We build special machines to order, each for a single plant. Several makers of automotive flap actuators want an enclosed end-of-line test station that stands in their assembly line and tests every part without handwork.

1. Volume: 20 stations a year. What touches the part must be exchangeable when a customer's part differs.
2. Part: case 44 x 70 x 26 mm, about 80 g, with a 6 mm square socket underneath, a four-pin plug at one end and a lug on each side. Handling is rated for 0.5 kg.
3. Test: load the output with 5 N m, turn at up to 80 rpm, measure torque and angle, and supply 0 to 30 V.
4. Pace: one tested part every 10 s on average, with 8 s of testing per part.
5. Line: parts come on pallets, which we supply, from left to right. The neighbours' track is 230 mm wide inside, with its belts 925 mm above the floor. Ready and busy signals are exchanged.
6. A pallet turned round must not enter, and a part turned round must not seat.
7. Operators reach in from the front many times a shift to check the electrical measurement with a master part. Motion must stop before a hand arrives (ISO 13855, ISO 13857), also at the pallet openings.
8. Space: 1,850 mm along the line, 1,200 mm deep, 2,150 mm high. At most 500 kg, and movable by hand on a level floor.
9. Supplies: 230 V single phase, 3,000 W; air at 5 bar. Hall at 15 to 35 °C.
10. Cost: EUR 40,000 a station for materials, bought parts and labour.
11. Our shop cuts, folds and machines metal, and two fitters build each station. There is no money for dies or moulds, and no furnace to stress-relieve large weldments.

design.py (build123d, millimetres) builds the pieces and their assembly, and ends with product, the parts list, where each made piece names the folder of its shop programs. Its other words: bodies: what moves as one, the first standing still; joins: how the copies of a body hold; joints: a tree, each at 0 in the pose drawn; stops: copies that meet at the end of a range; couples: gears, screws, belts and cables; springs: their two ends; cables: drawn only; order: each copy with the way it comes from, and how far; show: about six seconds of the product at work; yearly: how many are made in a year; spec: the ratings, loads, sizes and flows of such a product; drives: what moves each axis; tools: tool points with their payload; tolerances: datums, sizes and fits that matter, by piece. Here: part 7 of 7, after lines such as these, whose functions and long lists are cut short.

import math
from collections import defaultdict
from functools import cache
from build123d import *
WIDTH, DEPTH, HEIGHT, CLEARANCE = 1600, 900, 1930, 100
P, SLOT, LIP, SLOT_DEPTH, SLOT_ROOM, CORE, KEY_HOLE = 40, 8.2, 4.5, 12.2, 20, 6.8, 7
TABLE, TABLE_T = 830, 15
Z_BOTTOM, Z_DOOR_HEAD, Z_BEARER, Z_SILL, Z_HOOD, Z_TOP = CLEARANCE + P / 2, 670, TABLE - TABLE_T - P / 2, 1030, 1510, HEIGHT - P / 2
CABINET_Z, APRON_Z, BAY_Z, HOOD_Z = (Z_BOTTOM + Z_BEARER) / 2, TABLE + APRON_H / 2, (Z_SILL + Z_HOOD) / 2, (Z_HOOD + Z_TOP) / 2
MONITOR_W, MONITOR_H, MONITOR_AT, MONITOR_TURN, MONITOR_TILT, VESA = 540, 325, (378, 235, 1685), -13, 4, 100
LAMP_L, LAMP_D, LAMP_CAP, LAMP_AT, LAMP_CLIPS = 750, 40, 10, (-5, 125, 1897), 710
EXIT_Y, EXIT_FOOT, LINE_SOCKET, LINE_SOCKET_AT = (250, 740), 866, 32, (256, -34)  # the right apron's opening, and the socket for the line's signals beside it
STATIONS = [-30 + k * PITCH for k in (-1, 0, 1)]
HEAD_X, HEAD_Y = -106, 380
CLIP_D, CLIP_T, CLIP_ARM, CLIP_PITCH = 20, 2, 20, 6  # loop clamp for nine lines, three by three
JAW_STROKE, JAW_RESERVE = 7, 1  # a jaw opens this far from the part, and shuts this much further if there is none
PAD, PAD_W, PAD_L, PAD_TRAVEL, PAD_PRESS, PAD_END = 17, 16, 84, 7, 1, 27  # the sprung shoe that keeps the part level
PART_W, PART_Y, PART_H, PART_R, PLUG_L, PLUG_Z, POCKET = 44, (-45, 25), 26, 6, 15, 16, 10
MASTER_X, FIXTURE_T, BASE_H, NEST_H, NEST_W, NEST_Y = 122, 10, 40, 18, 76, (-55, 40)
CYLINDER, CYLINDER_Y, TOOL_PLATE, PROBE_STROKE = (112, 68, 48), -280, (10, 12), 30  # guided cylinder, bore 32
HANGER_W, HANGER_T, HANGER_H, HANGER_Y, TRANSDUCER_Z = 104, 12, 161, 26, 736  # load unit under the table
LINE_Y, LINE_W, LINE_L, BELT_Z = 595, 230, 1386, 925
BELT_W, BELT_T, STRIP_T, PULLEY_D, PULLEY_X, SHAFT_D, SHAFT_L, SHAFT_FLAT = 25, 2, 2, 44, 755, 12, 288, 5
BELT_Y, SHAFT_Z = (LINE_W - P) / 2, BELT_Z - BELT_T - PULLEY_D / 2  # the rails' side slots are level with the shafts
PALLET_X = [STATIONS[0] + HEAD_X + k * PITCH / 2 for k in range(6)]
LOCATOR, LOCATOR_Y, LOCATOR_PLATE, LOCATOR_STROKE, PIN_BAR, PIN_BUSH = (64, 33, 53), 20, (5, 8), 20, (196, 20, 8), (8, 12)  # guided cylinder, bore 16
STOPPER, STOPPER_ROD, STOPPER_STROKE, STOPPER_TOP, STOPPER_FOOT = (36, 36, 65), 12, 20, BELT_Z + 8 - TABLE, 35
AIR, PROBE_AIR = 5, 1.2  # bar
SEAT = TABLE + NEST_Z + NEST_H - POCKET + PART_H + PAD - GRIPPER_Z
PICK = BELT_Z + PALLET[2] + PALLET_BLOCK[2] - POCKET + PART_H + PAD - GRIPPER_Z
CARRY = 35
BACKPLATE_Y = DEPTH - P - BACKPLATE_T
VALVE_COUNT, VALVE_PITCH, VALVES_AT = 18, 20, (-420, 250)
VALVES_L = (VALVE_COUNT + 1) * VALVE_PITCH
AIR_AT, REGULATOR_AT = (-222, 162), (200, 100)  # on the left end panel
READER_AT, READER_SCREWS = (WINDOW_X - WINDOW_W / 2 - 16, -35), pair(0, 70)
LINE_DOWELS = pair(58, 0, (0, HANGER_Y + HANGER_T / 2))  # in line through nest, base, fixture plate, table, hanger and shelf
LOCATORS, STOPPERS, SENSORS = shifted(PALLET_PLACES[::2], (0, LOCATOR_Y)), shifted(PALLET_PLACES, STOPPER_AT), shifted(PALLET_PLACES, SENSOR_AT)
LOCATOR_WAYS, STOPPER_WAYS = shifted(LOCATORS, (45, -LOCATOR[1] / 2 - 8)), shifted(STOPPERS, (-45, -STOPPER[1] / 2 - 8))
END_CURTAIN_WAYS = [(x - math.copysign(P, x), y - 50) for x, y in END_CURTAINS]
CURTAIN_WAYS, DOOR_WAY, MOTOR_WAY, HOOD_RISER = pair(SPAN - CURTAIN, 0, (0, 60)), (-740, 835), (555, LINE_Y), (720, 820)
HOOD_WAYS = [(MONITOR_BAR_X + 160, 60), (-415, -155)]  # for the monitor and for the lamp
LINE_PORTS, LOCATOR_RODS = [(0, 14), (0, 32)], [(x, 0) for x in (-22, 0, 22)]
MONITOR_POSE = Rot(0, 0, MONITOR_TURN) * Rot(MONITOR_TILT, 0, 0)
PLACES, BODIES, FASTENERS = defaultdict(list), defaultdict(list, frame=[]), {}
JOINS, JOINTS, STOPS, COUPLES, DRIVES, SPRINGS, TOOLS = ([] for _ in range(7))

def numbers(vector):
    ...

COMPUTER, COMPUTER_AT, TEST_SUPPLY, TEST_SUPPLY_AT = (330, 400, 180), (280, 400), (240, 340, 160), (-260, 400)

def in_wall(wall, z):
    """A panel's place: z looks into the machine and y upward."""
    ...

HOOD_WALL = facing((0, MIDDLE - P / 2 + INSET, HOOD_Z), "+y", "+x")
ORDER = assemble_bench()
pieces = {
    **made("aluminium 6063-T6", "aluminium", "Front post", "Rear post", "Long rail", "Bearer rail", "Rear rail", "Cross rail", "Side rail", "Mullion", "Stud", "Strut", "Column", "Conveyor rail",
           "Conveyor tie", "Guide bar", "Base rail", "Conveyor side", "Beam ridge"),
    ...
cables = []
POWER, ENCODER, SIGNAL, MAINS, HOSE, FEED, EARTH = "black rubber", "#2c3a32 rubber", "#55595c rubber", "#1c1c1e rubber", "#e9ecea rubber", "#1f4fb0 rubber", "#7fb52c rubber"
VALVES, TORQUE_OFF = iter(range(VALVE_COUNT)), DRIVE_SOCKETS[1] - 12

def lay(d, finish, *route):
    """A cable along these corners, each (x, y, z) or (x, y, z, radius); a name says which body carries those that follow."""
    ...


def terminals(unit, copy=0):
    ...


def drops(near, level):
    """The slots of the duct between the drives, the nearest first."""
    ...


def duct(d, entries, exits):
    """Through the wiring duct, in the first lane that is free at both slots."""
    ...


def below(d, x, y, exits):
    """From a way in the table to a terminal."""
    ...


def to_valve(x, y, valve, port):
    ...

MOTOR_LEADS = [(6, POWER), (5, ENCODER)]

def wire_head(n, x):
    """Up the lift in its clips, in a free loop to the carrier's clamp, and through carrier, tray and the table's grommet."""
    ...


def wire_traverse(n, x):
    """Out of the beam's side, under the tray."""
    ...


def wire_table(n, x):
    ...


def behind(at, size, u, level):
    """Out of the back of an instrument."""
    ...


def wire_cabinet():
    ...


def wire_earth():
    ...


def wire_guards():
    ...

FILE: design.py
def wire_conveyor():
    level = SHAFT_Z - 38
    for y, (d, finish) in zip((LINE_Y - 4, LINE_Y + 4), MOTOR_LEADS):
        lay(d, finish, (PULLEY_X - 175, y, level), (MOTOR_WAY[0], y, level), *below(d, MOTOR_WAY[0], y, terminals("Conveyor driver")))
    for (x, _), (wx, wy) in zip(LOCATORS + STOPPERS, LOCATOR_WAYS + STOPPER_WAYS):
        valve, hand = next(VALVES), math.copysign(1, wx - x)
        for port, (_, z) in zip((-hand, hand), LINE_PORTS):
            lay(4, HOSE, (x + 12 * hand, wy, TABLE + z), (wx + 2.5 * port, wy, TABLE + z), *to_valve(wx + 2.5 * port, wy, valve, port))
    for (x, y), (wx, wy) in zip(LOCATORS, LOCATOR_WAYS):
        lay(3, SIGNAL, (x + LOCATOR[0] / 2, y - 8, TABLE + 45), (wx, wy + 5, TABLE + 45), *below(3, wx, wy + 5, terminals("Controller")))
    (x, y, z), (wx, wy) = (in_wall("right", APRON_Z) * Pos(*LINE_SOCKET_AT, 12)).position, END_CURTAIN_WAYS[2]
    lay(4, SIGNAL, (x, y, z), (x - 12, y, z), (wx, wy - 4.5, z), *below(4, wx, wy - 4.5, terminals("Controller")))
    for x, y in SENSORS:
        lay(3, SIGNAL, (x, y, TABLE - 32), *below(3, x, y, terminals("Controller")))


def down_from_hood(d, level, u, v, exits):
    """Through the clips on the rear rails; u and v give the line's place among the nine."""
    x, clip, (_, y) = HOOD_RISER[0] + CLIP_PITCH * u, DEPTH - P - CLIP_T - CLIP_D / 2 + CLIP_PITCH * v, HOOD_RISER
    return [(x, clip, level), (x, clip, Z_SILL - 40), (x, y + CLIP_PITCH * v, TABLE + 40), *below(d, x, y + CLIP_PITCH * v, exits)]


def wire_hood():
    (wx, wall, wz), (lamp_x, _, lamp_z), (reader_x, _, reader_z) = (tuple((HOOD_WALL * Pos(*at)).position) for at in (*HOOD_WAYS, READER_AT))

    def down(d, level, k, exits):
        return down_from_hood(d, level, *[(-1, 0), (0, -1), (0, 0), (1, 0)][k], exits)

    def to_computer(d, level, k):
        return [*down(d, level, k, [(500 + 20 * k, 250)]), *reversed(behind(COMPUTER_AT, COMPUTER, 80 + 20 * k, 250))]

    def from_monitor(u):
        socket, loop = (tuple((Pos(*MONITOR_AT) * MONITOR_POSE * Pos(5 * u, 28, z)).position) for z in (-110, -172))  # the loop hangs just over the hood's pane
        return [socket, loop, (wx + u, wall - 70, loop[2]), (wx + u, wall - 50, wz), (wx + u, wall + 80, wz)]

    lay(6, MAINS, *from_monitor(4), *down(6, wz, 2, terminals("Terminal strip")))
    lay(5, POWER, *from_monitor(-4), *to_computer(5, wz, 0))
    lay(4, SIGNAL, (reader_x, wall + 10, reader_z), (reader_x, wall + 80, reader_z), *to_computer(4, reader_z, 1))
    lay(4, POWER, (LAMP_AT[0] - LAMP_L / 2, *LAMP_AT[1:]), (lamp_x, *LAMP_AT[1:]), (lamp_x, wall - 60, lamp_z), (lamp_x, wall + 80, lamp_z), *down(4, lamp_z, 3, terminals("Control supply")))


def pipe_air():
    left = in_wall("left", CABINET_Z)
    (wall, union_y, union_z), (x, y, z) = (tuple((left * Pos(*at)).position) for at in (AIR_AT, (*REGULATOR_AT, 27)))
    lay(8, FEED, (wall, DEPTH + 90, 4), (wall - 170, 580, 4, 80), (wall - 55, union_y, union_z, 35), (wall - 4, union_y, union_z))
    lay(8, FEED, (wall - 4, union_y, union_z), (wall + 110, union_y, union_z), (wall + 110, y - 200, union_z), (x, y - 80, z), (x, y - 45, z))
    inlet = (BACKPLATE_Y - 18, VALVES_AT[1] + 20)
    lay(8, FEED, (x, y + 45, z), (x, y + 90, z), (x + 60, y + 90, inlet[1]), (x + 60, *inlet), (VALVES_AT[0] - VALVES_L / 2, *inlet))
    for beside, unit in ((30, "Safety relay"), (20, "Controller")):
        lay(3, SIGNAL, (x, y + beside, z + 60), (x, y + beside, z + 160 - beside), *duct(3, drops(x, z + 160 - beside), terminals(unit)))


def wire_bench():
    pipe_air()
    wire_cabinet()
    for n, x in enumerate(STATIONS, 1):
        wire_head(n, x)
        wire_traverse(n, x)
        wire_table(n, x)
    wire_conveyor()
    wire_guards()
    wire_hood()
    wire_earth()


wire_bench()


def dowel_places(*levels, zone=0.02):
    """The two dowels of the spindle's line are both round, so their seats are held to a close position."""
    return {"features": [{"at": [x, y, z], "size": "H7", "position": zone} for x, y in LINE_DOWELS for z in levels]}


def all_stations(seconds, **moves):
    return {"move": {f"{joint.replace('_', ' ')} {n}": value for joint, value in moves.items() for n, _ in enumerate(STATIONS, 1)}, "seconds": seconds}


product = {
    "name": "In-line actuator test station",
    "yearly": 20,
    "pieces": pieces,
    "bodies": BODIES,
    "joins": JOINS,
    "joints": JOINTS,
    "stops": STOPS,
    "couples": COUPLES,
    "springs": SPRINGS,
    "drives": DRIVES,
    "tools": TOOLS,
    "cables": cables,
    "order": ORDER,
    "tolerances": {"Nest base": dowel_places(-BASE_H / 2), "Fixture plate": dowel_places(FIXTURE_T / 2), "Load hanger": dowel_places(-5, 5 - HANGER_H, zone=0.023),
                   "Load shelf": dowel_places(-HANGER_T / 2)},
    "show": [
        all_stations(0.6, lift=SEAT),
        all_stations(0.4, lift=SEAT - PAD_PRESS, pad=PAD_PRESS, probes=PROBE_STROKE),
        all_stations(1, part_output=360, spindle=360),  # the part turns the bit by its square, against the load motor
        all_stations(0.4, lift=SEAT, pad=0, probes=0),
        all_stations(0.9, lift=CARRY, master_probes=PROBE_STROKE),
        all_stations(1, traverse=LINE_Y - HEAD_Y),
        all_stations(0.3, lift=PICK),
        all_stations(0.3, gripper=JAW_STROKE, master_probes=0),
        all_stations(0.3, lift=PICK + PART_H, part=PART_H),  # the head rises, and the part stays in its pallet
        all_stations(0.2, locator=-LOCATOR_STROKE),
        {"move": {f"stopper {len(PALLET_X)}": -STOPPER_STROKE}, "seconds": 0.2},
        {"move": {"conveyor": 300, f"pallet {len(PLACES['Pallet plate'])}": round(math.pi * (PULLEY_D + BELT_T) * 300 / 360)}, "seconds": 0.9, "steady": True},  # the last pallet leaves first
    ],
    "spec": {
        "size": [None, None, HEIGHT],
        "grams": 359000,
        "volts": 230,
        "watts": 3000,
        "flows": [{"of": "air", "bar": AIR, "bore": 6, **{mouth: numbers((in_wall("left", CABINET_Z) * Pos(*AIR_AT, z)).position) for mouth, z in (("in", -18), ("out", 10))}}],
    },
}
